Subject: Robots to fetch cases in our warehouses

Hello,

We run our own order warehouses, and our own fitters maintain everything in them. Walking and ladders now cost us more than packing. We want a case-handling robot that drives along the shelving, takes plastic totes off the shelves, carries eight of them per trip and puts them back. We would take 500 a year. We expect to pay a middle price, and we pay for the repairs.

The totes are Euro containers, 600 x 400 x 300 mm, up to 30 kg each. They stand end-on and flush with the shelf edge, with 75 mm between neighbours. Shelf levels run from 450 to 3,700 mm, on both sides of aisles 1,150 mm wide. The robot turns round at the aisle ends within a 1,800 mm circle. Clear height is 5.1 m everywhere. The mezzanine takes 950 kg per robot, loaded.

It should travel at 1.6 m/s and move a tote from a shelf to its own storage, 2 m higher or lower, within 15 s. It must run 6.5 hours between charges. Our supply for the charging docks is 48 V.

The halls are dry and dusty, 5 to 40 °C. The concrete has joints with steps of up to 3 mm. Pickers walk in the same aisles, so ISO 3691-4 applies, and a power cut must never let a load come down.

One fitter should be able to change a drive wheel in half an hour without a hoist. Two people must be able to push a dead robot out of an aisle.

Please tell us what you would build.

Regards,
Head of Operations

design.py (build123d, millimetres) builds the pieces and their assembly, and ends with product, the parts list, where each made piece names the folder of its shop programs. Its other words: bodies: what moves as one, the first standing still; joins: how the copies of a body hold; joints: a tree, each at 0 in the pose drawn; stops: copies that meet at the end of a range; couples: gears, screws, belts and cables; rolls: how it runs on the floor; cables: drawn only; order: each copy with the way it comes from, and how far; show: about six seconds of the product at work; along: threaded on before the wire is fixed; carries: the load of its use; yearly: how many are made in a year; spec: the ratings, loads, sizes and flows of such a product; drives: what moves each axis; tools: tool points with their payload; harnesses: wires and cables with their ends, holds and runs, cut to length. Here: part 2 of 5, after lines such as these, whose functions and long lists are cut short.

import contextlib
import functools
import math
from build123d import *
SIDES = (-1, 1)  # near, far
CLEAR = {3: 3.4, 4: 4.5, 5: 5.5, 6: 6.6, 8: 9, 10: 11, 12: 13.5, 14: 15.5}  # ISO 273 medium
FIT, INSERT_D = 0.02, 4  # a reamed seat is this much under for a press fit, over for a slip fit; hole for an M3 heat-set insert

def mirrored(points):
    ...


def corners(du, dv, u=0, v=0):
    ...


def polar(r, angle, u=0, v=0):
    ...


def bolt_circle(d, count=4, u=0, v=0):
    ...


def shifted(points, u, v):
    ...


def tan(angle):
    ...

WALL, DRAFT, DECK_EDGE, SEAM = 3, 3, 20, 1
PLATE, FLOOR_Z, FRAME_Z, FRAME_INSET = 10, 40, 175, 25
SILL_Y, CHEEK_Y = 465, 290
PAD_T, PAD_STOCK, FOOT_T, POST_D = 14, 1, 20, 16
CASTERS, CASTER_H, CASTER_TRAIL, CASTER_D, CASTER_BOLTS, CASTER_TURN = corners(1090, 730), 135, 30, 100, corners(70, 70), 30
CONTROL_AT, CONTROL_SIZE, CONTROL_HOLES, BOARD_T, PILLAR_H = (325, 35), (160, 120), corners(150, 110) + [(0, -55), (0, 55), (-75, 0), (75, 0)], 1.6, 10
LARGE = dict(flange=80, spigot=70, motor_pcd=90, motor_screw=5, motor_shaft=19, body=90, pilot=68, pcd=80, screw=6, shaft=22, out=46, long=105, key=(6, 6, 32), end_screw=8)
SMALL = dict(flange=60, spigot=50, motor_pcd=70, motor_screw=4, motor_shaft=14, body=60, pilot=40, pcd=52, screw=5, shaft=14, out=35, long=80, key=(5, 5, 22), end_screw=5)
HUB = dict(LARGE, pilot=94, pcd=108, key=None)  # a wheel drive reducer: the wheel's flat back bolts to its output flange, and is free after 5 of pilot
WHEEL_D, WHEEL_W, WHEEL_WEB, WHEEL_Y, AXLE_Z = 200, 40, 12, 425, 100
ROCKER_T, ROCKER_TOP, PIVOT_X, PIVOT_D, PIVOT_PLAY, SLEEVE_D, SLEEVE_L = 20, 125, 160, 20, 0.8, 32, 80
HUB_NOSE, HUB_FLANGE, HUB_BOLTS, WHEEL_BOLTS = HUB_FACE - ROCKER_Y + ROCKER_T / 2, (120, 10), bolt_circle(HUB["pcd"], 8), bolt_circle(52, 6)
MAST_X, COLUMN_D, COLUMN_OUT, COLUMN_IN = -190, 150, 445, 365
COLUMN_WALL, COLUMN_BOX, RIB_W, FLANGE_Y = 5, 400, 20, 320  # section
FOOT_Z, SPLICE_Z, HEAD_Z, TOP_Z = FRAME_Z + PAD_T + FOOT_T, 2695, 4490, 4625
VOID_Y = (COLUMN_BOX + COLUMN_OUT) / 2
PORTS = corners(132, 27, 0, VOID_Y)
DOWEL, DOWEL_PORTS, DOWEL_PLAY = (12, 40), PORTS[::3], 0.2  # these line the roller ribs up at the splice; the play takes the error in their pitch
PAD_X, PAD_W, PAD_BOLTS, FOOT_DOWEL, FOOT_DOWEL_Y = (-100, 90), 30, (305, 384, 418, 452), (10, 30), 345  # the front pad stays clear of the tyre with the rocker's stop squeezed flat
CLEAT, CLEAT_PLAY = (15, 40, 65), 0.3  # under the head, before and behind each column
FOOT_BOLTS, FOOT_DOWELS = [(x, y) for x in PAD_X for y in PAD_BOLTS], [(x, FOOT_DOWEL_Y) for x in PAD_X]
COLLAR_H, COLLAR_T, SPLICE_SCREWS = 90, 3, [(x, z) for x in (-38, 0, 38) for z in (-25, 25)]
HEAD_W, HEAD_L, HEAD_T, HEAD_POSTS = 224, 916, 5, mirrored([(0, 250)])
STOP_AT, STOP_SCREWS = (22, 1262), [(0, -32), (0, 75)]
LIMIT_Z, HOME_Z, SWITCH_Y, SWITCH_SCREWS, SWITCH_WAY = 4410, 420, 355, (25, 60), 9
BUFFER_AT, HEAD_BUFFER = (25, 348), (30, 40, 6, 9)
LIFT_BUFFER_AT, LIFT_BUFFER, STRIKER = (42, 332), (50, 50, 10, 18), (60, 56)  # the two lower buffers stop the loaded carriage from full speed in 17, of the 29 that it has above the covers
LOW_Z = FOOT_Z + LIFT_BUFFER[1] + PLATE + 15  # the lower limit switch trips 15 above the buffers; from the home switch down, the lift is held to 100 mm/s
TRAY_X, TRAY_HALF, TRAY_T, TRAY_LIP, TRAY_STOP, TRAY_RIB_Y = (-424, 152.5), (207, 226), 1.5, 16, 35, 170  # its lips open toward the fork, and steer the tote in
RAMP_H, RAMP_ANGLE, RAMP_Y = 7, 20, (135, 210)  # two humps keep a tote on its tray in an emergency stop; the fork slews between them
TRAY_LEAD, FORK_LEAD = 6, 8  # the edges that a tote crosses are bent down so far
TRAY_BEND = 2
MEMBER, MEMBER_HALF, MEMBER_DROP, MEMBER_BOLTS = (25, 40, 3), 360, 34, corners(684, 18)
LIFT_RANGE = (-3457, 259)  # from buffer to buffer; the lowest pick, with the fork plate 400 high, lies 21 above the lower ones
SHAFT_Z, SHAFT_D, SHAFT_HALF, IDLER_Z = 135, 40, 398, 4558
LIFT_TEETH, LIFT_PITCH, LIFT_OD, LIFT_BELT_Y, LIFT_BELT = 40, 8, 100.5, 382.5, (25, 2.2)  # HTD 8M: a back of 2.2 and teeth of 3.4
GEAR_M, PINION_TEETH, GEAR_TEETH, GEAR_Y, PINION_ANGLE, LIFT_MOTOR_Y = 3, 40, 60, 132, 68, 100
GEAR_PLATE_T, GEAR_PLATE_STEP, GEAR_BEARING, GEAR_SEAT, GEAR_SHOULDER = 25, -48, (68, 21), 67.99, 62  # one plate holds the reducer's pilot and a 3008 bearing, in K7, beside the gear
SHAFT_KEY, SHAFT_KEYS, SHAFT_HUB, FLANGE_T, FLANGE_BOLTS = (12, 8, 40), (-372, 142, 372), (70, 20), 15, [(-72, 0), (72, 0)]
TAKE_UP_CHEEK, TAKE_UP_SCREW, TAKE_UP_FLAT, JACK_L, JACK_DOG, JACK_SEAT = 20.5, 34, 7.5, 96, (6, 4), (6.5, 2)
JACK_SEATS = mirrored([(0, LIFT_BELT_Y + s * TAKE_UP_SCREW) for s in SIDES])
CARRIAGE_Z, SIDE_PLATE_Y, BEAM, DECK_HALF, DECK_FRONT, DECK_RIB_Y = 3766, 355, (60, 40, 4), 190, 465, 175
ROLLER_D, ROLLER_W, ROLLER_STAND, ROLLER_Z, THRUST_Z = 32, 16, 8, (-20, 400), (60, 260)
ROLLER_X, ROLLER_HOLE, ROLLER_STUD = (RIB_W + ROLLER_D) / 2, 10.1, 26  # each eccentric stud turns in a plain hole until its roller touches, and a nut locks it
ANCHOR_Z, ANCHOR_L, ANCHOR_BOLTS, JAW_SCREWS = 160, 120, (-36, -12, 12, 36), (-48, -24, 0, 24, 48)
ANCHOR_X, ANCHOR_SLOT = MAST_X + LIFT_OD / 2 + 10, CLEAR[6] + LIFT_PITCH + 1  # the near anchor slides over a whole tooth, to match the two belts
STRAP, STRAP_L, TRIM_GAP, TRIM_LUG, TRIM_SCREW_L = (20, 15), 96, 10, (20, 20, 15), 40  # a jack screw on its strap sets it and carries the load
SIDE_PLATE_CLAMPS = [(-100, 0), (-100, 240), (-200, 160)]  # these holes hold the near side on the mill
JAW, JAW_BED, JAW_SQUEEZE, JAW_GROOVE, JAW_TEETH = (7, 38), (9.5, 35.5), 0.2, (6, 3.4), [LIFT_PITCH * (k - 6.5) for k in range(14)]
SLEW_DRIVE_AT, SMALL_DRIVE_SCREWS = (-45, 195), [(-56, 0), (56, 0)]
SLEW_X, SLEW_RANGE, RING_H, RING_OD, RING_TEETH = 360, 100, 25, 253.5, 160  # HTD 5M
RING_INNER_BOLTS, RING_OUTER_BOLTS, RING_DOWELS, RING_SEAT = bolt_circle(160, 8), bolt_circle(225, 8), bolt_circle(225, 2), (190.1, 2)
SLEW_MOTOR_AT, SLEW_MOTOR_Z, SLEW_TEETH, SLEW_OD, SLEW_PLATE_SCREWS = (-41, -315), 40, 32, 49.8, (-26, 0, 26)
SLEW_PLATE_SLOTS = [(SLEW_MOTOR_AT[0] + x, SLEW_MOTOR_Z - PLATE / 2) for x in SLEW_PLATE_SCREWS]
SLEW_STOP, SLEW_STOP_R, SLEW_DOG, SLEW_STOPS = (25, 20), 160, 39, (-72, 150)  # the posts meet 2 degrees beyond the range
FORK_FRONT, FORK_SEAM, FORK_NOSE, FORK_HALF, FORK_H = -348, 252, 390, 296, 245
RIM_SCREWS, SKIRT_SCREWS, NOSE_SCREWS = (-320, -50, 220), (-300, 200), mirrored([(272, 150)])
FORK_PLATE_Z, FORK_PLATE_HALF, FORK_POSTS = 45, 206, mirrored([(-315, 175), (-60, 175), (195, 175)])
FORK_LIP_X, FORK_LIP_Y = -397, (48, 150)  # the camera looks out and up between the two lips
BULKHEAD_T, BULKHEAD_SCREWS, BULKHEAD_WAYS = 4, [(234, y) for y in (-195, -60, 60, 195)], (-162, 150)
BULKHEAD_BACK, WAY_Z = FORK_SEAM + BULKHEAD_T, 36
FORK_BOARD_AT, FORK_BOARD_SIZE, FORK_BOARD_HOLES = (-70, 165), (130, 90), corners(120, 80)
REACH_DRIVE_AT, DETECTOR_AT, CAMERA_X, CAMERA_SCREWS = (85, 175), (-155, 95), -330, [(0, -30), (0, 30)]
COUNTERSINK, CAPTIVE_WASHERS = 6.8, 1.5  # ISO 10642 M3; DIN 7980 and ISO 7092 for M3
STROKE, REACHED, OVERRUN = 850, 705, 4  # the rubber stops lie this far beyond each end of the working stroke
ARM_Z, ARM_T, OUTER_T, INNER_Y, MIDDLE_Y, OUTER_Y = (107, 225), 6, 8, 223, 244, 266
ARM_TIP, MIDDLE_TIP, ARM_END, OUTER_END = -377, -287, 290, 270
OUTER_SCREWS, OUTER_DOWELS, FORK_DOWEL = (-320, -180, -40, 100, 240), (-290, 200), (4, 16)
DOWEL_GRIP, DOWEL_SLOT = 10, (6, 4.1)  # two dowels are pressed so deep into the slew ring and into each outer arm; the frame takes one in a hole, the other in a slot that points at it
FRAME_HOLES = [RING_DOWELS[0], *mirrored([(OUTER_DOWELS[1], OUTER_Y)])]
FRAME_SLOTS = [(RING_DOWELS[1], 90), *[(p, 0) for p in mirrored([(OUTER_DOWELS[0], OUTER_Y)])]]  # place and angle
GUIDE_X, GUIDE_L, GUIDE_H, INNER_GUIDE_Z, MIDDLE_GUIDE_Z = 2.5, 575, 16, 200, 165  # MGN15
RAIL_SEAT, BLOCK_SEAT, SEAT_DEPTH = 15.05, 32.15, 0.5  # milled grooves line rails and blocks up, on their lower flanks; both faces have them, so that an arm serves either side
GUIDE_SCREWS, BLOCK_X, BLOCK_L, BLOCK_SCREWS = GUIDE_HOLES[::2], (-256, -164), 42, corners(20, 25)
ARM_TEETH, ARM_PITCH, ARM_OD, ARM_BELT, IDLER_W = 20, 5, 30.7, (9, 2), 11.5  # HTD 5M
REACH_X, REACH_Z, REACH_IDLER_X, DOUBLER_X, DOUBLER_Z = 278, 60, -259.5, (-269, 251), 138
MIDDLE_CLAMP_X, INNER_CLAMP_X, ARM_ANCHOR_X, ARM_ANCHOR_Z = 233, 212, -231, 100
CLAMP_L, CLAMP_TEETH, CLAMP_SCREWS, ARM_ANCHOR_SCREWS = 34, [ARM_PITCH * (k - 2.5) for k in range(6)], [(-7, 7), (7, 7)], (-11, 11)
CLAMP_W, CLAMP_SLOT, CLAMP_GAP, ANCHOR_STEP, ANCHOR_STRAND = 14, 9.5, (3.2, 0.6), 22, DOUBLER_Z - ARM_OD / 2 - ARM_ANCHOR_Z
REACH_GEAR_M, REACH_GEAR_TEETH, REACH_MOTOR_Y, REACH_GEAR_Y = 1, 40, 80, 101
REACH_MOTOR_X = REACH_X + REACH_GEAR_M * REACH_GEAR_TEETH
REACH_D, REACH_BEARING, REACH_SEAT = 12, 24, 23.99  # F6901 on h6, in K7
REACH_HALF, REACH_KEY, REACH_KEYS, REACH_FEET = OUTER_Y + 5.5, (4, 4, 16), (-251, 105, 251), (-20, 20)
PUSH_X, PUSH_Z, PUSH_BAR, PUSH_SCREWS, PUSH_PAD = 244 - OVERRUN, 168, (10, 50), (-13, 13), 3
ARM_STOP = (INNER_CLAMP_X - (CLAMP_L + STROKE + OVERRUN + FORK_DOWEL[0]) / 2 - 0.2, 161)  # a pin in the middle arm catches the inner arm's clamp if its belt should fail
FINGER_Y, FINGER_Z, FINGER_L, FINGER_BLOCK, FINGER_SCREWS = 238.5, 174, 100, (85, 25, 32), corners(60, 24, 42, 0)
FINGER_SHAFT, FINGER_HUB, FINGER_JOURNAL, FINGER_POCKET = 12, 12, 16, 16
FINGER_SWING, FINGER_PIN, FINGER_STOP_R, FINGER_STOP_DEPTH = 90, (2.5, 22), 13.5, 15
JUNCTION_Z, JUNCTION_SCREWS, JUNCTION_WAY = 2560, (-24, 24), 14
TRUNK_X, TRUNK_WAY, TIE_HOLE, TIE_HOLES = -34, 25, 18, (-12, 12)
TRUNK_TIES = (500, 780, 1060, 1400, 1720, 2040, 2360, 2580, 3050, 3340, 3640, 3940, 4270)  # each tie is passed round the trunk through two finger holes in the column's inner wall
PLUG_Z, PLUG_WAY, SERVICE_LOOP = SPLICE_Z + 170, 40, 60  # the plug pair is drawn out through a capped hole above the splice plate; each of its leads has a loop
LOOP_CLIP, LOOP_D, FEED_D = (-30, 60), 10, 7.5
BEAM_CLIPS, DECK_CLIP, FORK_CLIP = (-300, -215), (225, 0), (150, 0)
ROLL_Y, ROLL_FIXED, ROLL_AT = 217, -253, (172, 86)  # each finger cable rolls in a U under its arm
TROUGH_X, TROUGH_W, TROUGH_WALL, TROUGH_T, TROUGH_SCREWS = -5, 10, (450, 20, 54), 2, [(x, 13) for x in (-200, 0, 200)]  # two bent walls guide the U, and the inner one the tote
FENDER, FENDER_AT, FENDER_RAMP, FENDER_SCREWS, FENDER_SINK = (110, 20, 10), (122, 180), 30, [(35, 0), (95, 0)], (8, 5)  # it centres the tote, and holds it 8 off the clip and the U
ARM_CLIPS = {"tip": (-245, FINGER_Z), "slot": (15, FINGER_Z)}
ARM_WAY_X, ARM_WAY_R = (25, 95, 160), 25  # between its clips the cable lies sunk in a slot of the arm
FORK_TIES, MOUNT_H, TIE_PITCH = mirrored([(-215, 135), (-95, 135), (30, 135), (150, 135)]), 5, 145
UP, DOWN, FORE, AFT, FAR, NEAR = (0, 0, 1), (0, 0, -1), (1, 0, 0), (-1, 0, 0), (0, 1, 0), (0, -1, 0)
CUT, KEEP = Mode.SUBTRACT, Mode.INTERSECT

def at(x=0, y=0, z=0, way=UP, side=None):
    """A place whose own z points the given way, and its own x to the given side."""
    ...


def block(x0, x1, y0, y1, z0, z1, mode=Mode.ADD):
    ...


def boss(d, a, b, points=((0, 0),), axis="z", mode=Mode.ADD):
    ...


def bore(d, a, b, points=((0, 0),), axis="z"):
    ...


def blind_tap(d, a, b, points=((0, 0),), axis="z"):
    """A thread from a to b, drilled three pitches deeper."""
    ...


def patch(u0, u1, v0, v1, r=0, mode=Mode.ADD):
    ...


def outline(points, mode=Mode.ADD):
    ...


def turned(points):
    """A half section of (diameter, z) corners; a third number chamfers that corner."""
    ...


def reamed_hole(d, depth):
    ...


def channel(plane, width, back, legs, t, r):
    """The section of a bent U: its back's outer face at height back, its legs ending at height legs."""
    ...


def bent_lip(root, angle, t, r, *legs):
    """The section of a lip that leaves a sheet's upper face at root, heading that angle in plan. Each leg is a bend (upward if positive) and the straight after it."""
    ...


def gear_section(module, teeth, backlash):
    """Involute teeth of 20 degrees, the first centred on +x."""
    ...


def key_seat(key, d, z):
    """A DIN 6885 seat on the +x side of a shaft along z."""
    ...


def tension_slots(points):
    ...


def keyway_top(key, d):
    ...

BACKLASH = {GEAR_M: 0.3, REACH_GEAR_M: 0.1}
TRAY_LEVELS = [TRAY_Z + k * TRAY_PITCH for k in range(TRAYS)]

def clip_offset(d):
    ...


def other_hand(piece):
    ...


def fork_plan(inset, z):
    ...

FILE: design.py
# ---------------------------------------------------------------- mast
def column_section():
    """A box for the cables, an open side for the belt, a rib for the rollers and a flange for the trays."""
    half, t = COLUMN_D / 2, COLUMN_WALL
    with BuildSketch() as section:
        patch(-half, half, COLUMN_IN, COLUMN_OUT, 4)
        patch(-half, 2 * t - half, FLANGE_Y, COLUMN_BOX, 2)
        patch(2 * t - half, -RIB_W / 2, 300, COLUMN_BOX, 2, CUT)
        patch(RIB_W / 2, half - t, 300, COLUMN_BOX, 2, CUT)
        patch(t - RIB_W / 2, RIB_W / 2 - t, COLUMN_IN + t, COLUMN_BOX, 2, CUT)
        patch(18 - half, half - 18, COLUMN_BOX + t, COLUMN_OUT - t, 2, CUT)
        patch(t - half, half - t, VOID_Y - 4, VOID_Y + 4, 2, CUT)
        with Locations(*PORTS):
            Circle(8.5 / 2, mode=CUT)
    return section.sketch


def column(z0, z1, switch_z, switch_way):
    """One length of the far column, from its own lower end."""
    length, rear, lower = z1 - z0, -COLUMN_D / 2, z0 == FOOT_Z
    with BuildPart() as length_of:
        extrude(column_section(), length)
        bore(10, *((0, 28) if lower else (length - 28, length)), PORTS)
        with Locations(*[at(*p, length, DOWN) if lower else at(*p) for p in DOWEL_PORTS]):
            add(reamed_hole(DOWEL[0] + (-FIT if lower else DOWEL_PLAY), DOWEL[1] / 2 + 2), mode=CUT)
        flange = (rear, rear + 2 * COLUMN_WALL)
        bore(6, *flange, [(y, level - MEMBER_DROP + z - z0) for level in TRAY_LEVELS if z0 < level < z1 for y, z in MEMBER_BOLTS if y > 0], "x")
        bore(12.5, *flange, [(SWITCH_Y, switch_z - z0)], "x")
        bore(SWITCH_WAY, rear, rear + 20, [(VOID_Y, switch_z - z0)], "x")
        bore(4, *flange, [(SWITCH_Y, switch_z + switch_way * z - z0) for z in SWITCH_SCREWS], "x")
        bore(CLEAR[8], COLUMN_OUT - COLUMN_WALL, COLUMN_OUT, shifted(SPLICE_SCREWS, 0, SPLICE_Z - z0), "y")
        bore(TIE_HOLE, COLUMN_BOX, COLUMN_BOX + COLUMN_WALL, [(TRUNK_X + x, z - z0) for z in TRUNK_TIES if z0 < z < z1 for x in TIE_HOLES], "y")
        if lower:
            bore(34, COLUMN_OUT - COLUMN_WALL, COLUMN_OUT, [(STOP_AT[0], STOP_AT[1] - z0)], "y")
            bore(4, COLUMN_OUT - COLUMN_WALL, COLUMN_OUT, shifted(STOP_SCREWS, STOP_AT[0], STOP_AT[1] - z0), "y")
        else:
            bore(PLUG_WAY, COLUMN_BOX, COLUMN_BOX + COLUMN_WALL, [(TRUNK_X, PLUG_Z - z0)], "y")
    return length_of.part


def make_far_lower_column():
    return column(FOOT_Z, SPLICE_Z, HOME_Z, -1)


def make_far_upper_column():
    return column(SPLICE_Z, HEAD_Z, LIMIT_Z, 1)


def make_near_lower_column():
    with BuildPart() as near:
        add(other_hand(column(FOOT_Z, SPLICE_Z, LOW_Z, 1)))
        bore(JUNCTION_WAY, COLUMN_D / 2 - 20, COLUMN_D / 2, [(-VOID_Y, JUNCTION_Z - FOOT_Z)], "x")
        bore(4, COLUMN_D / 2 - COLUMN_WALL, COLUMN_D / 2, [(-VOID_Y, JUNCTION_Z - FOOT_Z + z) for z in JUNCTION_SCREWS], "x")
    return near.part


def make_near_upper_column():
    return other_hand(make_far_upper_column())


def belt_ways(sides):
    """Openings for the lift belts and the columns' cables."""
    with BuildSketch() as ways:
        for s in sides:
            for x in (-LIFT_OD / 2, LIFT_OD / 2):
                patch(x - 10, x + 10, s * (LIFT_BELT_Y - 16), s * (LIFT_BELT_Y + 15), 4)
            with Locations((TRUNK_X, s * VOID_Y)):
                Circle(TRUNK_WAY / 2)
    return ways.sketch


def make_mast_foot():
    with BuildPart() as foot:
        with BuildSketch():
            patch(PAD_X[0] - PAD_W / 2, PAD_X[1] + PAD_W / 2, CHEEK_Y - 3, SILL_Y + 3)
        extrude(amount=FOOT_T / 2, both=True)
        extrude(belt_ways([1]), FOOT_T, both=True, mode=CUT)
        bore(CLEAR[12], -FOOT_T, FOOT_T, FOOT_BOLTS)
        bore(10.5, -FOOT_T, FOOT_T, PORTS)  # ISO 273 fine
        bore(LIFT_BUFFER[2], -FOOT_T, FOOT_T, [LIFT_BUFFER_AT])
        bore(FOOT_DOWEL[0] + DOWEL_PLAY, -FOOT_T, FOOT_T, FOOT_DOWELS)
    return foot.part


def make_splice_collar():
    with BuildPart() as collar:
        extrude(channel(Plane.XY, COLUMN_D + 1 + 2 * COLLAR_T, COLLAR_T, -70, COLLAR_T, 3), COLLAR_H / 2, both=True)
        bore(CLEAR[8], 0, COLLAR_T, SPLICE_SCREWS, "y")
    return collar.part


def make_splice_plate():
    with BuildPart() as plate:  # inside the column
        with BuildSketch(Plane.XZ):
            RectangleRounded(108, 240, 10)
        extrude(amount=PLATE / 2, both=True)
        bore(8, -PLATE, PLATE, SPLICE_SCREWS, "y")
    return plate.part


def make_stop_plate():
    with BuildPart() as plate:
        with BuildSketch(Plane.XZ):
            patch(-24, 24, -42, 85, 5)
        extrude(amount=1, both=True)
        bore(22.3, -1, 1, axis="y")  # IEC 60947-5-1 mounting hole
        bore(CLEAR[4], -1, 1, STOP_SCREWS, "y")
    return plate.part


def make_head_beam():
    with BuildPart() as beam:
        extrude(channel(Plane.XZ, 202, 0, 60, HEAD_T, 5), COLUMN_OUT, both=True)
        extrude(belt_ways(SIDES), HEAD_T, mode=CUT)
        bore(CLEAR[10], 0, HEAD_T, mirrored(PORTS))
        bore(6, 0, HEAD_T, mirrored([BUFFER_AT]))
        bore(JACK_SEAT[0], HEAD_T - JACK_SEAT[1], HEAD_T, JACK_SEATS)  # the jack screws' dog points bear in these, and keep the idler pins from sliding out
    return beam.part


def make_head_cleat():
    with BuildPart() as cleat:  # each pair takes the top of a column between them
        Box(*CLEAT, align=(Align.CENTER, Align.CENTER, Align.MAX))
    return cleat.part


def make_take_up_cheek():
    pin = IDLER_Z - HEAD_Z - HEAD_T
    with BuildPart() as cheek:
        with BuildSketch(Plane.XZ):
            outline([(-36, 0), (36, 0), (22, pin + 32), (-22, pin + 32)])
            with Locations((0, pin)):
                SlotOverall(44, 20.6, rotation=90, mode=CUT)
        extrude(amount=3, both=True)
    return cheek.part


def take_up_blank():
    end = TAKE_UP_SCREW + 8
    with BuildPart() as blank:
        revolve(turned([(0, -end), (19.97, -end), (19.97, end, 1), (0, end)]), Axis.Z)
    return blank.part


def make_take_up_pin():
    with BuildPart() as pin:
        add(take_up_blank())
        for s in SIDES:  # flats for the lock nuts
            block(TAKE_UP_FLAT, 12, -12, 12, s * (TAKE_UP_SCREW - 8), s * 50, CUT)
        bore(8, -10, 10, [(0, s * TAKE_UP_SCREW) for s in SIDES], "x")
    return pin.part


def make_cross_member():
    deep, high, wall = MEMBER
    with BuildPart() as member:
        with BuildSketch(Plane.XZ):
            RectangleRounded(deep, high, wall + 1)
            RectangleRounded(deep - 2 * wall, high - 2 * wall, 1, mode=CUT)
        extrude(amount=MEMBER_HALF, both=True)
        bore(CLEAR[6], 0, deep, MEMBER_BOLTS, "x")
        bore(11, -deep, 0, MEMBER_BOLTS, "x")  # the screw heads pass the rear wall
    return member.part


def make_tray():
    t, r = TRAY_T, TRAY_BEND
    rear, front = TRAY_X[0] + r + t, TRAY_X[1]
    narrow, wide = (half - r - t for half in TRAY_HALF)
    flare, (run, rise) = math.degrees(math.atan2(wide - narrow, front - rear)), polar(1, RAMP_ANGLE)
    up, down = (RAMP_H - (2 * r + t) * (1 - run)) / rise, (TRAY_LEAD - (r + t) * (1 - run)) / rise
    with BuildPart() as tray:
        with BuildSketch():
            outline([(rear, -narrow), (front, -wide), (front, wide), (rear, narrow)])
        extrude(amount=-t)
        extrude(bent_lip((rear, 0, 0), 180, t, r, (90, TRAY_STOP - r)), narrow - 8.5, both=True)  # rear stop
        for s in SIDES:
            extrude(bent_lip(((rear + front) / 2, s * (narrow + wide) / 2, 0), s * (90 + flare), t, r, (90, TRAY_LIP - r)), (front - rear) / 2 - 10, both=True)
            extrude(bent_lip((front, s * sum(RAMP_Y) / 2, 0), 0, t, r, (RAMP_ANGLE, up), (-2 * RAMP_ANGLE, down)), (RAMP_Y[1] - RAMP_Y[0]) / 2, both=True)
    return tray.part


def make_tray_rib():
    t, r, rear = TRAY_T, TRAY_BEND, TRAY_X[0] + 12
    root, peak = TRAY_X[1] + (r + t) * tan(RAMP_ANGLE / 2), RAMP_H - t - r + r / math.cos(math.radians(RAMP_ANGLE))
    crest = root + (peak + t) / tan(RAMP_ANGLE)
    with BuildPart() as rib:  # its nose fills the tray's hump and is welded to it
        with BuildSketch(Plane.XZ) as side:
            outline([(rear, -t), (rear, -26), (40, -40), (crest + 12, -14), (crest + 12, peak - 12 * tan(RAMP_ANGLE)), (crest, peak), (root, -t)])
            fillet(side.vertices().sort_by(Axis.Y)[-1], r)
            patch(-MEMBER[0] / 2 - 0.1, MEMBER[0] / 2 + 0.1, -80, MEMBER[1] / 2 - MEMBER_DROP, 2, CUT)
        extrude(amount=1.5, both=True)
    return rib.part


# ---------------------------------------------------------------- lift drive
def make_lift_shaft():
    with BuildPart() as shaft:
        boss(SHAFT_D, -SHAFT_HALF, SHAFT_HALF)
        for z in SHAFT_KEYS:
            extrude(key_seat(SHAFT_KEY, SHAFT_D, z), 10, mode=CUT)
    return shaft.part


def gear_blank(module, teeth, width, d, hub=None):
    tip, face = module * (teeth + 2), width / 2
    rim = [(hub[0], face), (hub[0], face + hub[1], 0.5), (d, face + hub[1], 0.5)] if hub else [(d, face, 0.5)]
    with BuildPart() as blank:
        revolve(turned([(d, -face), (tip, -face), (tip, face), *rim]), Axis.Z)
    return blank.part


def spur_gear(module, teeth, width, d, hub, key, set_screw):
    with BuildPart() as gear:
        extrude(gear_section(module, teeth, BACKLASH[module]), width / 2, both=True)
        if hub:
            boss(hub[0] + 2, 0, width / 2 + hub[1])
        add(gear_blank(module, teeth + 1, width, d, hub), mode=KEEP)
        block(0, keyway_top(key, d), -key[0] / 2, key[0] / 2, -50, 50, CUT)
        if set_screw:
            bore(set_screw, 0, hub[0], [(0, (width + hub[1]) / 2)], "y")
    return gear.part


GEARS = {"lift gear": (GEAR_M, GEAR_TEETH, 25, SHAFT_D, SHAFT_HUB, SHAFT_KEY, 8), "lift pinion": (GEAR_M, PINION_TEETH, 28, LARGE["shaft"], (40, 13), LARGE["key"], None),
         "reach gear": (REACH_GEAR_M, REACH_GEAR_TEETH, 12, REACH_D, (26, 10), REACH_KEY, 4), "reach pinion": (REACH_GEAR_M, REACH_GEAR_TEETH, 12, SMALL["shaft"], (28, 10), SMALL["key"], 4)}


def make_lift_gear():
    return spur_gear(*GEARS["lift gear"])


def make_lift_pinion():
    return spur_gear(*GEARS["lift pinion"])


# ---------------------------------------------------------------- carriage
def carriage_side():
    top = HEAD_Z - HEAD_BUFFER[1] - LIFT_RANGE[1] - CARRIAGE_Z
    with BuildPart() as plate:
        with BuildSketch(Plane.XZ) as side:
            outline([(MAST_X - 55, -BEAM[1]), (BEAM[0] + 6, -BEAM[1]), (BEAM[0] + 6, 6), (-8, 60), (-8, 262), (-90, 275), (-90, top), (MAST_X - 55, top)])  # the limit switches sense its rear edge
            fillet(side.vertices(), 5)
            for z in THRUST_Z:
                patch(MAST_X - 14, MAST_X + 46, z - 18, z + 18, 3, CUT)
        extrude(amount=PLATE / 2, both=True)
        bore(ROLLER_HOLE, -PLATE, PLATE, [(MAST_X + s * ROLLER_X, z) for s in SIDES for z in ROLLER_Z], "y")
        bore(6, -PLATE, PLATE, [(MAST_X + 23.5, z + s * 28) for s in SIDES for z in THRUST_Z], "y")
    return plate.part


def make_far_carriage_side():
    with BuildPart() as plate:
        add(carriage_side())
        bore(CLEAR[6], -PLATE, PLATE, [(ANCHOR_X, ANCHOR_Z + z) for z in ANCHOR_BOLTS], "y")
    return plate.part


def anchor_slots():
    with BuildSketch(Plane.XZ) as plan:
        with Locations(*[(ANCHOR_X, ANCHOR_Z + z) for z in ANCHOR_BOLTS]):
            SlotOverall(ANCHOR_SLOT, CLEAR[6], rotation=90)
    return plan.sketch


def make_near_carriage_side():
    with BuildPart() as plate:
        add(carriage_side())
        bore(4, -PLATE, PLATE, [(SLEW_DRIVE_AT[0], SLEW_DRIVE_AT[1] + z) for z, _ in SMALL_DRIVE_SCREWS] + [(LOOP_CLIP[0] - clip_offset(LOOP_D), LOOP_CLIP[1])], "y")
        extrude(tension_slots(SLEW_PLATE_SLOTS), PLATE, both=True, mode=CUT)
        extrude(anchor_slots(), PLATE, both=True, mode=CUT)
        bore(CLEAR[6], -PLATE, PLATE, SIDE_PLATE_CLAMPS, "y")
    return plate.part


def make_carriage_beam():
    deep, high, wall = BEAM
    with BuildPart() as beam:
        with BuildSketch(Plane.XZ):
            RectangleRounded(deep, high, wall + 1)
            RectangleRounded(deep - 2 * wall, high - 2 * wall, 1, mode=CUT)
        extrude(amount=SIDE_PLATE_Y - PLATE / 2, both=True)
        bore(4, 0, deep, [(y, clip_offset(FEED_D) - 4) for y in BEAM_CLIPS], "x")
    return beam.part


def deck_blank():
    with BuildPart() as deck:
        with BuildSketch(Plane.XY.offset(-PLATE)) as plan:
            patch(BEAM[0], DECK_FRONT, -DECK_HALF, DECK_HALF)
            fillet(plan.vertices().group_by(Axis.X)[-1], 50)
            patch(110, 200, -120, 120, 25, CUT)
        extrude(amount=PLATE + RING_SEAT[1])
        bore(130, -PLATE, PLATE, [(SLEW_X, 0)])
    return deck.part


def make_carriage_deck():
    with BuildPart() as deck:
        add(deck_blank())
        bore(RING_SEAT[0], 0, PLATE, [(SLEW_X, 0)])  # seat and pilot of the slewing bearing, milled after welding
        bore(CLEAR[6], -PLATE, PLATE, shifted(RING_INNER_BOLTS, SLEW_X, 0))
        bore(CLEAR[8], -PLATE, PLATE, [polar(SLEW_STOP_R, a, SLEW_X) for a in SLEW_STOPS])
        bore(4, -PLATE, PLATE, [(DECK_CLIP[0], DECK_CLIP[1] + clip_offset(FEED_D))])
    return deck.part


def make_carriage_rib():
    with BuildPart() as rib:
        with BuildSketch(Plane.XZ):
            outline([(BEAM[0], -PLATE), (BEAM[0], -BEAM[1]), (140, -BEAM[1]), (420, -16), (420, -PLATE)])
        extrude(amount=PLATE / 2, both=True)
        bore(14, -PLATE, PLATE, [(BEAM[0] + 14, -24)], "y")  # cable way
    return rib.part


def make_slew_motor_plate():
    edge = PLATE / 2 - SIDE_PLATE_Y - SLEW_MOTOR_AT[1]
    with BuildPart() as plate:  # slides along the carriage's side to tension the belt
        with BuildSketch():
            Circle(33)
            patch(-33, 33, edge, 0)
        extrude(amount=-PLATE)
        bore(SMALL["pilot"], -PLATE, 0)
        bore(CLEAR[5], -PLATE, 0, bolt_circle(SMALL["pcd"]))
        blind_tap(5, edge, edge + 7, [(x, -PLATE / 2) for x in SLEW_PLATE_SCREWS], "y")
    return plate.part


def make_slew_stop():
    with BuildPart() as stop:
        boss(SLEW_STOP[0], 0, SLEW_STOP[1])
        bore(8, 0, SLEW_STOP[1])
    return stop.part


def make_thrust_bracket():
    """Carries a roller that runs on the tip of the column's rib; y = 0 is the side plate's inner face."""
    with BuildPart() as bracket:
        with BuildSketch(Plane.YZ):
            patch(-14, 0, -38, 38)
            patch(-1, 9, -15, 15)
        extrude(amount=7.5, both=True)
        bore(ROLLER_HOLE, -10, 10, [(-1, 0)], "x")
        bore(CLEAR[6], -14, 0, [(0, -28), (0, 28)], "y")
    return bracket.part


def make_lift_anchor():
    """x = 0 is the toothed side of the belt, y = 0 the carriage's side plate."""
    with BuildPart() as anchor:
        block(0, 16, 0, JAW[1], -ANCHOR_L / 2, ANCHOR_L / 2)
        block(0, LIFT_BELT[1] - JAW_SQUEEZE, *JAW_BED, -ANCHOR_L, ANCHOR_L, CUT)  # the belt's back lies between a heel and a lip
        blind_tap(6, 0, 12, [(10, z) for z in ANCHOR_BOLTS], "y")
        bore(5, 0, 20, [(5, z) for z in JAW_SCREWS], "x")
    return anchor.part


def make_anchor_strap():
    with BuildPart() as strap:  # y = 0 is the inner face of the carriage's side
        Box(*STRAP, STRAP_L, align=(Align.CENTER, Align.MIN, Align.CENTER))
        bore(CLEAR[6], 0, STRAP[1], [(0, z) for z in ANCHOR_BOLTS], "y")
    return strap.part


def make_anchor_lug():
    with BuildPart() as lug:
        Box(*TRIM_LUG, align=(Align.CENTER, Align.MIN, Align.MIN))
        bore(6, 0, TRIM_LUG[2], [(0, TRIM_LUG[1] / 2)])
    return lug.part


def make_buffer_striker():
    with BuildPart() as striker:
        with BuildSketch():
            RectangleRounded(*STRIKER, 5)
        extrude(amount=-PLATE)
    return striker.part


def make_lift_jaw():
    (thick, width), (d, depth), edge = JAW, JAW_GROOVE, JAW_BED[0] + 0.5
    with BuildPart() as jaw:
        block(-thick, 0, 0, width, -ANCHOR_L / 2, ANCHOR_L / 2)
        with BuildPart(mode=Mode.PRIVATE) as groove:
            block(-depth, 2 * d, edge - d / 2, width + 2 * d, -d / 2, d / 2)
            fillet(groove.edges(), d / 2 - 0.01)
        with Locations(*[(0, 0, z) for z in JAW_TEETH]):  # round grooves for seven HTD 8M teeth of each end of the belt
            add(groove.part, mode=CUT)
        bore(CLEAR[5], -10, 10, [(5, z) for z in JAW_SCREWS], "x")
    return jaw.part


# ---------------------------------------------------------------- fork
def dowel_slots():
    with BuildSketch(Plane.XY.offset(PLATE)) as plan:
        with Locations(*[Pos(*p) * Rot(0, 0, angle) for p, angle in FRAME_SLOTS]):
            SlotOverall(*DOWEL_SLOT)
    return plan.sketch

def make_fork_frame():
    inset = WALL + 0.3
    with BuildPart() as frame:
        extrude(fork_plan(inset, 0), PLATE)
        block(-500, FORK_FRONT, -400, 400, 0, PLATE, CUT)
        with BuildSketch():
            patch(-295, -150, -95, 95, 25)
            for x, y in FORK_TIES:  # bars for cable ties
                for s in SIDES:
                    patch(x - 8, x + 8, y + s * 5, y + s * 16, 3)
        extrude(amount=PLATE, mode=CUT)
        bore(190, 0, PLATE)
        bore(CLEAR[6], 0, PLATE, RING_OUTER_BOLTS)
        bore(DOWEL_SLOT[1], 0, PLATE, FRAME_HOLES)
        extrude(dowel_slots(), -PLATE, mode=CUT)
        bore(CLEAR[8], 0, PLATE, [polar(SLEW_STOP_R, SLEW_DOG)])
        bore(4, 0, PLATE, mirrored([(ROLL_FIXED, ROLL_Y + clip_offset(4))]))
        bore(3, 0, PLATE, mirrored([(TROUGH_X + x, ROLL_Y + s * (TROUGH_W / 2 + y)) for s in SIDES for x, y in TROUGH_SCREWS]))
        bore(CLEAR[4], 0, PLATE, mirrored([(x, OUTER_Y) for x in OUTER_SCREWS]) + FORK_POSTS + shifted(CAMERA_SCREWS, CAMERA_X, 0) + [(REACH_MOTOR_X + x, REACH_MOTOR_Y + OUTER_T / 2) for x in REACH_FEET])
        bore(4, 0, PLATE, BULKHEAD_SCREWS + [(FORK_CLIP[0], FORK_CLIP[1] + clip_offset(FEED_D))])
        for s in SIDES:
            blind_tap(4, s * FORK_HALF, s * (FORK_HALF - 14), [(x, PLATE / 2) for x in SKIRT_SCREWS], "y")
        blind_tap(4, FORK_NOSE, FORK_NOSE - 14, [(0, PLATE / 2)], "x")
    return frame.part


def make_fork_post():
    length = FORK_PLATE_Z - 3 - PLATE
    with BuildPart() as bar:
        boss(POST_D, 0, length)
        blind_tap(4, 0, 12)
        blind_tap(3, length, length - 9)
    return bar.part


def make_fork_plate():
    t, r, half, (inner, outer), (run, rise) = 3, 4, FORK_PLATE_HALF, FORK_LIP_Y, polar(1, RAMP_ANGLE)
    with BuildPart() as plate:
        with BuildSketch() as plan:
            edge = [(CAMERA_X - 14, inner), (FORK_LIP_X, inner), (FORK_LIP_X, outer), (-370, half), (FORK_SEAM - 2, half)]
            outline(edge + [(x, -y) for x, y in reversed(edge)])
            fillet(plan.vertices().filter_by(lambda v: v.X > FORK_LIP_X + 1), 8)
        extrude(amount=-t)
        with Locations(*FORK_POSTS):
            CounterSinkHole(CLEAR[3] / 2, COUNTERSINK / 2, counter_sink_angle=90)
        for s in SIDES:
            extrude(bent_lip((FORK_LIP_X, s * (inner + outer) / 2, 0), 180, t, r, (-RAMP_ANGLE, (FORK_LEAD - (r + t) * (1 - run)) / rise)), (outer - inner) / 2, both=True)
    return plate.part


def make_bulkhead():
    t, r, top = BULKHEAD_T, 5, FORK_H - WALL
    with BuildPart() as wall:
        with BuildSketch(Plane.XZ):  # foot, toward the tote
            patch(FORK_SEAM - 60, FORK_SEAM + t, PLATE, 200, r + t)
            patch(FORK_SEAM - 70, FORK_SEAM, PLATE + t, 210, r, CUT)
            patch(FORK_SEAM - 26, 300, 0, 120, mode=KEEP)
        extrude(amount=FORK_PLATE_HALF, both=True)
        with BuildSketch(Plane.XZ):  # head, under the nose
            patch(FORK_SEAM, FORK_SEAM + 60, 50, top, r + t)
            patch(FORK_SEAM + t, FORK_SEAM + 70, 40, top - t, r, CUT)
            patch(200, FORK_SEAM + 29, 120, 300, mode=KEEP)
        extrude(amount=FORK_PLATE_HALF, both=True)
        with BuildSketch(Plane.YZ.offset(FORK_SEAM)):  # cable ways
            with Locations(*[(y, WAY_Z) for y in BULKHEAD_WAYS]):
                SlotOverall(44, 17)
        extrude(amount=t, mode=CUT)
        face = (FORK_SEAM, FORK_SEAM + t)
        bore(3, *face, shifted(FORK_BOARD_HOLES, *FORK_BOARD_AT), "x")
        bore(4, *face, shifted(SMALL_DRIVE_SCREWS, *REACH_DRIVE_AT), "x")
        bore(10.5, *face, [DETECTOR_AT], "x")
        bore(CLEAR[4], PLATE, PLATE + t, BULKHEAD_SCREWS)
        bore(4, top - t, top, NOSE_SCREWS)
    return wall.part


def block_holes(z):
    return [p for x in BLOCK_X for p in shifted(BLOCK_SCREWS, x, z)]


def guide_seat(t, z, width):
    for s in SIDES:
        block(-500, 500, s * (t / 2 - SEAT_DEPTH), s * t, z - width / 2, z + width / 2, CUT)


def outer_arm_blank(stock):
    foot, top = PLATE - stock, FORK_H - WALL
    with BuildPart() as arm:
        with BuildSketch(Plane.XZ):
            outline([(FORK_FRONT + 2, foot), (REACH_X + 20, foot), (REACH_X + 20, 95), (OUTER_END, 125), (OUTER_END, top), (FORK_FRONT + 2, top)])
        extrude(amount=OUTER_T / 2, both=True)
    return arm.part


def make_outer_arm():
    top = FORK_H - WALL
    with BuildPart() as arm:  # its foot is milled with the seats
        add(outer_arm_blank(0))
        guide_seat(OUTER_T, MIDDLE_GUIDE_Z, BLOCK_SEAT)
        bore(REACH_SEAT, -OUTER_T, OUTER_T, [(REACH_X, REACH_Z)], "y")  # F6901 seat
        extrude(tension_slots([(REACH_IDLER_X, REACH_Z)]), OUTER_T, both=True, mode=CUT)
        bore(CLEAR[3], -OUTER_T, OUTER_T, block_holes(MIDDLE_GUIDE_Z), "y")
        bore(CLEAR[4], -OUTER_T, OUTER_T, [(ARM_ANCHOR_X + x, ARM_ANCHOR_Z) for x in ARM_ANCHOR_SCREWS], "y")
        with Locations(*[(x, 0, PLATE) for x in OUTER_DOWELS]):
            add(reamed_hole(FORK_DOWEL[0] - FIT, DOWEL_GRIP + 2), mode=CUT)
        blind_tap(4, PLATE, PLATE + 12, [(x, 0) for x in OUTER_SCREWS])
        blind_tap(4, top, top - 11, [(x, 0) for x in RIM_SCREWS])
    return arm.part


def middle_arm_blank():
    stop = ARM_ANCHOR_X + PUSH_PAD + (CLAMP_L + STROKE + OVERRUN) / 2
    with BuildPart() as arm:
        with BuildSketch(Plane.XZ):
            patch(MIDDLE_TIP, ARM_END, *ARM_Z, 4)
            patch(stop, MIDDLE_CLAMP_X + CLAMP_L / 2, REACH_Z + ARM_OD / 2 - 8, ARM_Z[1], 4)  # lug for the belt clamp; past full reach it meets the pad on the belt anchor
        extrude(amount=ARM_T / 2, both=True)
    return arm.part


def make_middle_arm():
    with BuildPart() as arm:
        add(middle_arm_blank())
        guide_seat(ARM_T, MIDDLE_GUIDE_Z, RAIL_SEAT)
        guide_seat(ARM_T, INNER_GUIDE_Z, BLOCK_SEAT)
        bore(3, -ARM_T, ARM_T, [(GUIDE_X + x, MIDDLE_GUIDE_Z) for x in GUIDE_SCREWS], "y")
        bore(CLEAR[5], -ARM_T, ARM_T, [(DOUBLER_X[0], DOUBLER_Z)], "y")
        bore(FORK_DOWEL[0] - FIT, -ARM_T, ARM_T, [ARM_STOP], "y")
        extrude(tension_slots([(DOUBLER_X[1], DOUBLER_Z)]), ARM_T, both=True, mode=CUT)
        bore(CLEAR[3], -ARM_T, ARM_T, block_holes(INNER_GUIDE_Z), "y")
        bore(CLEAR[4], -ARM_T, ARM_T, shifted(CLAMP_SCREWS, MIDDLE_CLAMP_X, REACH_Z + ARM_OD / 2), "y")
    return arm.part


def arm_way():
    """The middle line of the finger cable's slot, in x and z."""
    end, riser, start = ARM_WAY_X
    with BuildLine(mode=Mode.PRIVATE) as way:
        FilletPolyline((start, ROLL_AT[1]), (riser, ROLL_AT[1]), (riser, FINGER_Z), (end, FINGER_Z), radius=ARM_WAY_R)
    return way.wire()


def inner_arm_blank():
    (x, z), slot = ROLL_AT, Face(arm_way().offset_2d(ARM_T / 2))
    with BuildPart() as arm:
        with BuildSketch(Plane.XZ):
            patch(ARM_TIP, ARM_END, *ARM_Z, 6)
            outline([(ARM_WAY_X[1] - 45, ARM_Z[0]), (ARM_WAY_X[1], z - 16), (x + 8, z - 16), (x + 8, ARM_Z[0])])  # lug for the rolling cable
            add(slot, mode=CUT)
        extrude(amount=ARM_T / 2, both=True)
    return arm.part


def make_inner_arm():
    with BuildPart() as arm:
        add(inner_arm_blank())
        guide_seat(ARM_T, INNER_GUIDE_Z, RAIL_SEAT)
        bore(3, -ARM_T, ARM_T, [(GUIDE_X + x, INNER_GUIDE_Z) for x in GUIDE_SCREWS], "y")
        bore(4, -ARM_T, ARM_T, shifted([*ARM_CLIPS.values(), ROLL_AT], 0, -clip_offset(4)) + shifted(FENDER_SCREWS, *FENDER_AT), "y")
        bore(CLEAR[3], -ARM_T, ARM_T, shifted(FINGER_SCREWS, ARM_TIP, FINGER_Z), "y")
        bore(CLEAR[4], -ARM_T, ARM_T, shifted(CLAMP_SCREWS, INNER_CLAMP_X, DOUBLER_Z + ARM_OD / 2) + [(PUSH_X, PUSH_Z + z) for z in PUSH_SCREWS], "y")
    return arm.part


def make_trough_wall():
    (length, foot, height), t = TROUGH_WALL, TROUGH_T
    with BuildPart() as wall:  # its face toward the cable is at y = 0
        with BuildSketch(Plane.YZ):
            patch(0, 2 * foot, 0, 2 * height, 2 * t)
            patch(t, 3 * foot, t, 3 * height, t, CUT)
            patch(0, foot, 0, height, mode=KEEP)
        extrude(amount=length / 2, both=True)
        fillet(wall.edges().filter_by(Axis.Y).group_by(Axis.Z)[-1], 25)
        bore(CLEAR[3], 0, t, TROUGH_SCREWS)
    return wall.part


def make_arm_fender():
    length, width, t = FENDER
    with BuildPart() as fender:
        with BuildSketch(Plane.XZ):
            outline([(0, 0), (length, 0), (length, t), (t / tan(FENDER_RAMP), t)])
        extrude(amount=width / 2, both=True)
        bore(CLEAR[4], 0, t, FENDER_SCREWS)
        bore(FENDER_SINK[0], t - FENDER_SINK[1], t, FENDER_SCREWS)
    return fender.part


def make_push_bar():
    half = INNER_Y - ARM_T / 2
    with BuildPart() as bar:
        Box(PUSH_BAR[0], 2 * half, PUSH_BAR[1])
        for s in SIDES:
            blind_tap(4, s * half, s * (half - 12), [(0, z) for z in PUSH_SCREWS], "y")
    return bar.part


def make_belt_clamp():
    """The belt is pushed sideways into a toothed slot; z = 0 is its toothed side, y = 0 the arm."""
    with BuildPart() as clamp:
        block(-CLAMP_L / 2, CLAMP_L / 2, 0, CLAMP_W, -8, 12)
        block(-CLAMP_L, CLAMP_L, CLAMP_W - CLAMP_SLOT, CLAMP_W, 0, ARM_BELT[1], CUT)
        bore(CLAMP_GAP[0], CLAMP_W - CLAMP_SLOT, CLAMP_W, [(x, -CLAMP_GAP[1]) for x in CLAMP_TEETH], "y")
        bore(4, 0, CLAMP_W, CLAMP_SCREWS, "y")
    return clamp.part


def make_belt_anchor():
    """Reaches from the outer arm under the middle one to the doubling belt's lower strand."""
    slot = (-ANCHOR_STEP - CLAMP_SLOT, -ANCHOR_STEP)
    with BuildPart() as anchor:
        block(-CLAMP_L / 2, CLAMP_L / 2, -35, 0, -5, 5)
        block(-CLAMP_L / 2, CLAMP_L / 2, -35, -ANCHOR_STEP, 0, 30)
        block(-CLAMP_L, CLAMP_L, *slot, ANCHOR_STRAND - ARM_BELT[1], ANCHOR_STRAND, CUT)
        bore(CLAMP_GAP[0], *slot, [(x, ANCHOR_STRAND + CLAMP_GAP[1]) for x in CLAMP_TEETH], "y")
        blind_tap(4, 0, -10, [(x, 0) for x in ARM_ANCHOR_SCREWS], "y")
    return anchor.part


def make_reach_shaft():
    with BuildPart() as shaft:
        boss(REACH_D, -REACH_HALF, REACH_HALF)
        for z in REACH_KEYS:
            extrude(key_seat(REACH_KEY, REACH_D, z), 10, mode=CUT)
        for s in SIDES:
            blind_tap(5, s * REACH_HALF, s * (REACH_HALF - 11))
    return shaft.part


def make_reach_gear():
    return spur_gear(*GEARS["reach gear"])  # hardened teeth, ground bore


def make_reach_pinion():
    return spur_gear(*GEARS["reach pinion"])  # hardened teeth, ground bore


def make_reach_motor_plate():
    shaft = REACH_X - REACH_MOTOR_X
    with BuildPart() as plate:  # also carries the cross shaft beside its gear
        with BuildSketch(Plane.XZ) as side:
            patch(shaft - 18, 32, PLATE - REACH_Z, 32)
            fillet(side.vertices().group_by(Axis.Y)[-1], 15)
        extrude(amount=OUTER_T / 2, both=True)
        bore(REACH_SEAT, -OUTER_T, OUTER_T, [(shaft, 0)], "y")  # F6901 seat
        bore(SMALL["pilot"], -OUTER_T, OUTER_T, axis="y")
        bore(CLEAR[5], -OUTER_T, OUTER_T, bolt_circle(SMALL["pcd"]), "y")
        blind_tap(4, PLATE - REACH_Z, PLATE - REACH_Z + 12, [(x, 0) for x in REACH_FEET])
    return plate.part


def make_finger_block():
    length, width, height = FINGER_BLOCK
    with BuildPart() as housing:
        block(0, length, -width / 2, width / 2, -height / 2, height / 2)
        bore(FINGER_SHAFT, 0, FINGER_JOURNAL, axis="x")
        bore(FINGER_POCKET, FINGER_JOURNAL, length, axis="x")
        blind_tap(3, -width / 2, 8 - width / 2, FINGER_SCREWS, "y")
        bore(4, 0, width, [(38, 0)], "y")
        bore(FINGER_PIN[0], 0, FINGER_STOP_DEPTH, mirrored([polar(FINGER_STOP_R, FINGER_SWING / 2)]), "x")  # the stop pin takes the lower one
    return housing.part


def finger_shaft_blank():
    collar, d = -FINGER_JOURNAL - 0.1, FINGER_SHAFT - 0.06
    with BuildPart() as blank:  # its collar takes the pull of the tote
        revolve(turned([(0, -26), (15.5, -26), (15.5, collar), (d, collar), (d, 9, 0.5), (0, 9)]), Axis.Z)
    return blank.part


def make_finger_shaft():
    with BuildPart() as shaft:
        add(finger_shaft_blank())
        bore(4, -26, -17)
        bore(3, 0, 8, [(0, -22)], "y")
        bore(FINGER_PIN[0], -FINGER_SHAFT, FINGER_SHAFT, [(0, 4.3)], "y")
    return shaft.part


def make_finger():
    ear = 180 - FINGER_SWING / 2 - math.degrees(math.asin(FINGER_PIN[0] / 2 / FINGER_STOP_R))
    with BuildPart() as finger:
        with BuildSketch():
            for s in SIDES:  # two ears meet the stop pin, shut and open; the encoder is zeroed on them whenever the power comes on
                outline([(0, 0), polar(16, s * ear), polar(16, s * (ear - 18))])
            Circle(FINGER_HUB)
            outline([(0, -FINGER_HUB), (FINGER_L - 7, -7), (FINGER_L - 7, 7), (0, FINGER_HUB)])
            with Locations((FINGER_L - 7, 0)):
                Circle(7)
        extrude(amount=4, both=True)
        bore(FINGER_SHAFT, -4, 4)
        bore(FINGER_PIN[0], -FINGER_HUB - 1, FINGER_HUB + 1, axis="y")
    return finger.part


def bare_board(size, holes):
    with BuildPart() as board:
        block(-size[0] / 2, size[0] / 2, -size[1] / 2, size[1] / 2, 0, BOARD_T)
        bore(3.2, 0, BOARD_T, holes)
    return board.part


def make_control_board():
    return bare_board(CONTROL_SIZE, CONTROL_HOLES)


def make_fork_board():
    return bare_board(FORK_BOARD_SIZE, FORK_BOARD_HOLES)


# ---------------------------------------------------------------- bought parts, to their catalogue sizes
def make_screw(name):
    standard, size = name.split()
    d, length = (float(v) for v in size.lstrip("M").split("x"))
    with BuildPart() as screw:
        boss(d, -length, 0)
        chamfer(screw.edges().sort_by(Axis.Z)[0], 0.1 * d)
        if standard == "ISO4762":
            top, key = d, {3: 2.5, 4: 3, 5: 4, 6: 5, 8: 6, 10: 8, 12: 10, 14: 12}[d]
            boss({3: 5.5, 4: 7, 5: 8.5, 6: 10, 8: 13, 10: 16, 12: 18, 14: 21}[d], 0, top)
        elif standard == "ISO10642":
            top, key = 0, 2
            revolve(turned([(0, 0), (2.24 * d, 0), (d, -0.62 * d), (0, -0.62 * d)]), Axis.Z)
        elif standard == "ISO4026":
            top, key = 0, d / 2
        else:
            top, key, head = 0.55 * d, {4: 2.5, 5: 3, 6: 4, 8: 5}.get(d, 2), (1.9 if d < 6 else 1.75) * d
            revolve(turned([(0, 0), (head, 0), (head, 0.15 * top), (0.85 * head, 0.5 * top), (0.5 * head, top), (0, top)]), Axis.Z)
        with BuildSketch(Plane.XY.offset(top)):
            RegularPolygon(key / 2, 6, major_radius=False)
        extrude(amount=-0.45 * d, mode=CUT)
    return screw.part


def make_jack_screw():
    with BuildPart() as screw:  # DIN 561
        with BuildSketch():
            RegularPolygon(5, 6, major_radius=False)
        extrude(amount=6)
        boss(8, -JACK_L, 0)
        boss(JACK_DOG[0], -JACK_L - JACK_DOG[1], 0)
    return screw.part


def make_washer_screw(length):
    with BuildPart() as screw:
        with Locations((0, 0, CAPTIVE_WASHERS)):
            add(make_screw(f"ISO4762 M3x{length}"))
        boss(6, 0, CAPTIVE_WASHERS)
    return screw.part


def make_ring(outside, inside, width):
    with BuildPart() as ring:
        boss(outside, 0, width)
        bore(inside, 0, width)
    return ring.part


def make_nut(d, flats, height, collar=None):
    with BuildPart() as nut:
        with BuildSketch():
            RegularPolygon(flats / 2, 6, major_radius=False)
        extrude(amount=height)
        if collar:
            boss(0.9 * flats, 0, collar)
        bore(d, 0, collar or height)
    return nut.part


def make_circlip(outside, groove, width, gap):
    with BuildPart() as clip:
        add(make_ring(outside, groove, width))
        block(0, outside, -gap / 2, gap / 2, 0, width, CUT)
    return clip.part


def make_key(width, height, length):
    with BuildPart() as key:
        with BuildSketch(Plane.YZ):
            SlotOverall(length, width, rotation=90)
        extrude(amount=height)
    return key.part


def make_dowel(d, length):
    with BuildPart() as pin:  # ISO 2338, m6
        boss(d, 0, length)
        chamfer(pin.edges().filter_by(GeomType.CIRCLE), d / 10)
    return pin.part


def make_insert():
    with BuildPart() as insert:
        boss(INSERT_D, -WALL, 0)
        bore(3, -WALL, 0)
    return insert.part


def make_pillar():
    with BuildPart() as pillar:
        add(make_nut(3, 5.5, PILLAR_H))
        boss(3, -6, 3)
    return pillar.part


def make_buffer(d, height, stud, length):
    with BuildPart() as buffer:
        boss(d, 0, height)
        fillet(buffer.edges().sort_by(Axis.Z)[-1], 1)
        boss(stud, -length, 0)
    return buffer.part


def make_push_pad():
    with BuildPart() as pad:
        revolve(turned([(0, 0), (10, 0), (8.4, -PUSH_PAD), (0, -PUSH_PAD)]), Axis.Z)
    return pad.part


def make_cable_clip(d):
    """A P-clip round a cable along x; its screw stands to +y."""
    with BuildPart() as clip:
        boss(d + 2, -6, 6, [(0, d / 2 + 1)], "x")
        block(-6, 6, 0, clip_offset(d) + 5, 0, 1.5)
        bore(d, -6, 6, [(0, d / 2 + 1)], "x")
        bore(CLEAR[4], 0, 2, [(0, clip_offset(d))])
    return clip.part


def make_tie_mount():
    """A saddle for a cable along x."""
    with BuildPart() as mount:
        block(-8, 8, -8, 8, 0, 1.2)
        block(-5, 5, -4, 4, 0, MOUNT_H)
        block(-2.5, 2.5, -5, 5, 1.2, MOUNT_H - 1.5, CUT)
    return mount.part


def make_cable_bush(hole, inside, length):
    with BuildPart() as bush:
        revolve(turned([(inside, -length), (hole + 0.4, -length, 0.5), (hole + 0.4, 0), (hole + 3, 0), (hole + 3, 1.5), (inside, 1.5, 0.8)]), Axis.Z)
    return bush.part


def make_hole_cap(hole, wall):
    with BuildPart() as cap:  # its retaining lip isn't drawn
        add(make_cable_bush(hole, hole - 5, wall))
        boss(hole, 0, 1.5)
    return cap.part


def make_servo_stator(size, length):
    """From the flange face at z = 0 back to the encoder cap; the leads leave the box on +x."""
    half, screws = size["flange"] / 2, bolt_circle(size["motor_pcd"])
    with BuildPart() as stator:
        with BuildSketch():
            RectangleRounded(2 * half, 2 * half, 5)
        extrude(amount=-length)
        with BuildSketch(Plane.XY.offset(-8)):  # flutes for the screw heads
            with Locations(*corners(2 * half, 2 * half)):
                RectangleRounded(0.72 * half, 0.72 * half, 4)
        extrude(amount=-length, mode=CUT)
        boss(size["spigot"] - 0.04, 0, 3)
        block(half, half + 14, -14, 14, -50, -20)
        bore(CLEAR[size["motor_screw"]], -8, 0, screws)
        bore(size["motor_shaft"] + 0.1, 25 - length, 3)
        bore(1.2 * half + 1, 60 - length, -15)
    return stator.part


def make_servo_rotor(size, length):
    with BuildPart() as rotor:
        boss(size["motor_shaft"], 25.1 - length, 30)
        block(0, size["motor_shaft"] / 2 + 2, -2.5, 2.5, 8, 28)  # its key
        boss(0.6 * size["flange"], 60.1 - length, -15.1)
    return rotor.part


def make_reducer_case(size):
    """The output face is at z = 0, the motor flange at the back."""
    back, half = -size["long"], size["flange"] / 2
    with BuildPart() as case:
        boss(size["body"], back + 28, 0)
        boss(size["pilot"] - 0.04, 0, 4)
        with BuildSketch(Plane.XY.offset(back)):
            RectangleRounded(2 * half, 2 * half, 5)
        extrude(amount=28)
        bore(size["spigot"], back, back + 4)
        bore(size["motor_shaft"] + 6, back, back + 8)
        bore(size["motor_shaft"] + 14, back + 7.9, back + 42)
        bore(size["shaft"] + 8.1, back + 42, 4)
        bore(0.6 * size["body"] + 1, back + 41, -16)
        bore(size["screw"], -14, 0, bolt_circle(size["pcd"]))
        bore(size["motor_screw"], back, back + 12, bolt_circle(size["motor_pcd"]))
    return case.part


def make_reducer_input(size):
    with BuildPart() as hub:  # keyed hub and sun
        boss(size["motor_shaft"] + 13.9, 8 - size["long"], 41 - size["long"])
        bore(size["motor_shaft"], -size["long"], 31 - size["long"])
        block(0, size["motor_shaft"] / 2 + 2.3, -2.5, 2.5, -size["long"], 31 - size["long"], CUT)
    return hub.part


def key_z(size):
    return size["out"] - 3 - size["key"][2] / 2


def make_reducer_output(size):
    with BuildPart() as shaft:  # planet carrier and keyed shaft
        boss(0.6 * size["body"], 41.1 - size["long"], -16.1)
        boss(size["shaft"] + 8, -17, 5)
        boss(size["shaft"], 5, size["out"])
        extrude(key_seat(size["key"], size["shaft"], key_z(size)), 10, mode=CUT)
        bore(size["end_screw"], size["out"] - 18, size["out"])
    return shaft.part


def make_hub_case():
    """The wheel's face is at z = 0; two taper roller bearings lie in the nose."""
    back, seat, (flange, thick) = -HUB["long"], -HUB_NOSE, HUB_FLANGE
    with BuildPart() as case:
        revolve(turned([(0, back + 28), (HUB["body"], back + 28), (HUB["body"], seat - thick), (flange, seat - thick), (flange, seat), (HUB["pilot"] - 0.04, seat), (HUB["pilot"] - 0.04, seat + ROCKER_T, 1),
                        (HUB["body"], seat + ROCKER_T), (HUB["body"], -4, 1), (66.1, -4), (66.1, -16), (74.1, -16), (74.1, -50), (55, -50), (55, back + 41), (0, back + 41)]), Axis.Z)
        with BuildSketch(Plane.XY.offset(back)):
            RectangleRounded(HUB["flange"], HUB["flange"], 5)
        extrude(amount=28)
        bore(HUB["spigot"], back, back + 4)
        bore(HUB["motor_shaft"] + 6, back, back + 8)
        bore(HUB["motor_shaft"] + 14, back + 7.9, back + 42)
        bore(HUB["screw"], seat - thick, seat, HUB_BOLTS)
        bore(HUB["motor_screw"], back, back + 12, bolt_circle(HUB["motor_pcd"]))
    return case.part


def make_hub_output():
    sun = 41.1 - HUB["long"]
    with BuildPart() as carrier:  # planet carrier and wheel flange
        revolve(turned([(0, sun), (54, sun), (54, -49.9), (74, -49.9), (74, -16.1), (66, -16.1), (66, 0), (34.95, 0), (34.95, 5, 1), (0, 5)]), Axis.Z)
        bore(6, -14, 0, WHEEL_BOLTS)
    return carrier.part


def make_drive_wheel():
    with BuildPart() as wheel:
        boss(WHEEL_D, -WHEEL_W / 2, WHEEL_W / 2)
        fillet(wheel.edges().filter_by(GeomType.CIRCLE), 5)
        bore(150, WHEEL_WEB - WHEEL_W / 2, WHEEL_W)  # the dish looks outward
        bore(35, -WHEEL_W, 0)
        bore(CLEAR[6], -WHEEL_W, 0, WHEEL_BOLTS)
    return wheel.part


def make_caster_plate():
    with BuildPart() as plate:
        with BuildSketch(Plane.XY.offset(CASTER_H)):
            RectangleRounded(90, 90, 8)
        extrude(amount=-12)
        bore(8, 0, CASTER_H, CASTER_BOLTS)
        bore(40.1, 0, CASTER_H - 6)
        bore(56.1, CASTER_H - 8, CASTER_H - 2)
    return plate.part


def make_caster_fork():
    crown, toe = CASTER_H - 24, CASTER_D / 2 - 12
    with BuildPart() as fork:
        boss(56, CASTER_H - 7.95, CASTER_H - 2.05)
        boss(40, crown + 4, CASTER_H - 4)
        boss(76, crown, CASTER_H - 12.1)
        with BuildSketch(Plane.XZ):
            outline([(-26, crown + 2), (26, crown + 2), (12 - CASTER_TRAIL, toe), (-14 - CASTER_TRAIL, toe)])
        extrude(amount=27, both=True)
        block(-80, 80, -21, 21, 0, crown, CUT)
        boss(12, -27, 27, [(-CASTER_TRAIL, CASTER_D / 2)], "y")
    return fork.part


def make_caster_wheel():
    with BuildPart() as wheel:
        boss(CASTER_D, -19, 19)
        fillet(wheel.edges().filter_by(GeomType.CIRCLE), 4)
        boss(24, -20.9, 20.9)
        bore(12.1, -21, 21)
    return wheel.part


def make_pulley(od, belt, flange, d, hub=None, key=None, set_screw=None):
    """A toothed pulley, centred on its belt; flange is (diameter, thickness), hub (diameter, length) on -z."""
    half = belt / 2 + flange[1] / 4
    with BuildPart() as pulley:  # drawn plain at its tip circle
        boss(od, -half, half)
        for s in SIDES:
            boss(flange[0], s * half, s * (half + flange[1]))
        if hub:
            boss(hub[0], -half - hub[1], 0)
        bore(d, -60, 60)
        if key:
            block(0, keyway_top(key, d), -key[0] / 2, key[0] / 2, -60, 60, CUT)
            bore(set_screw[0], 0, od, [(0, set_screw[1])], "y")
    return pulley.part


def make_idler_sleeve(d, hole, width, shoulder):
    with BuildPart() as sleeve:  # the inner rings of the idler's two bearings
        boss(d - 0.1, -width / 2, width / 2)
        for s in SIDES:
            boss(d + 3, s * width / 2, s * (width / 2 - shoulder))
        bore(hole, -width, width)
    return sleeve.part


def make_belt(d0, d1, span, width, thick):
    """The back of a toothed belt round two pulleys, the second at +x."""
    angle = math.degrees(math.acos((d0 - d1) / 2 / span))
    with BuildPart() as belt:  # its teeth aren't drawn
        with BuildSketch():
            for grow, mode in ((thick, Mode.ADD), (0, CUT)):
                r0, r1 = d0 / 2 + grow, d1 / 2 + grow
                with BuildLine():
                    ThreePointArc(polar(r0, angle), (-r0, 0), polar(r0, -angle))
                    Line(polar(r0, -angle), polar(r1, -angle, span))
                    ThreePointArc(polar(r1, -angle, span), (span + r1, 0), polar(r1, angle, span))
                    Line(polar(r1, angle, span), polar(r0, angle))
                make_face(mode=mode)
        extrude(amount=width / 2, both=True)
    return belt.part


def make_flange_housing():
    with BuildPart() as housing:  # UCFL208
        with BuildSketch() as plan:
            outline([(-107, 0), (0, -53), (107, 0), (0, 53)])
            fillet(plan.vertices(), 15.5)
        extrude(amount=FLANGE_T)
        boss(94, 0, 36)
        bore(53.1, 0, 36)
        bore(66.1, 12, 30)
        bore(16, 0, FLANGE_T, FLANGE_BOLTS)
    return housing.part


def make_flange_insert():
    with BuildPart() as ring:
        boss(53, 2, 51.2)
        boss(66, 12.05, 29.95)
        bore(SHAFT_D, 0, 52)
        bore(8, 0, 30, [(0, 43)], "y")
    return ring.part


def make_gear_bearing_ring():
    outside, width = GEAR_BEARING
    with BuildPart() as ring:  # 3008
        add(make_ring(outside, 50.1, width))
        bore(58.1, width / 3, 2 * width / 3)
    return ring.part


def make_flanged_outer_ring():
    with BuildPart() as ring:  # F6901
        boss(REACH_BEARING, 0, 6)
        boss(26.5, 4.5, 6)
        bore(16.1, 0, 6)
        bore(19.1, 2, 4)
    return ring.part


def make_inner_ring(d, land, race, width):
    with BuildPart() as ring:
        boss(land, 0, width)
        boss(race, width / 3 + 0.03, 2 * width / 3 - 0.03)
        bore(d, 0, width)
    return ring.part
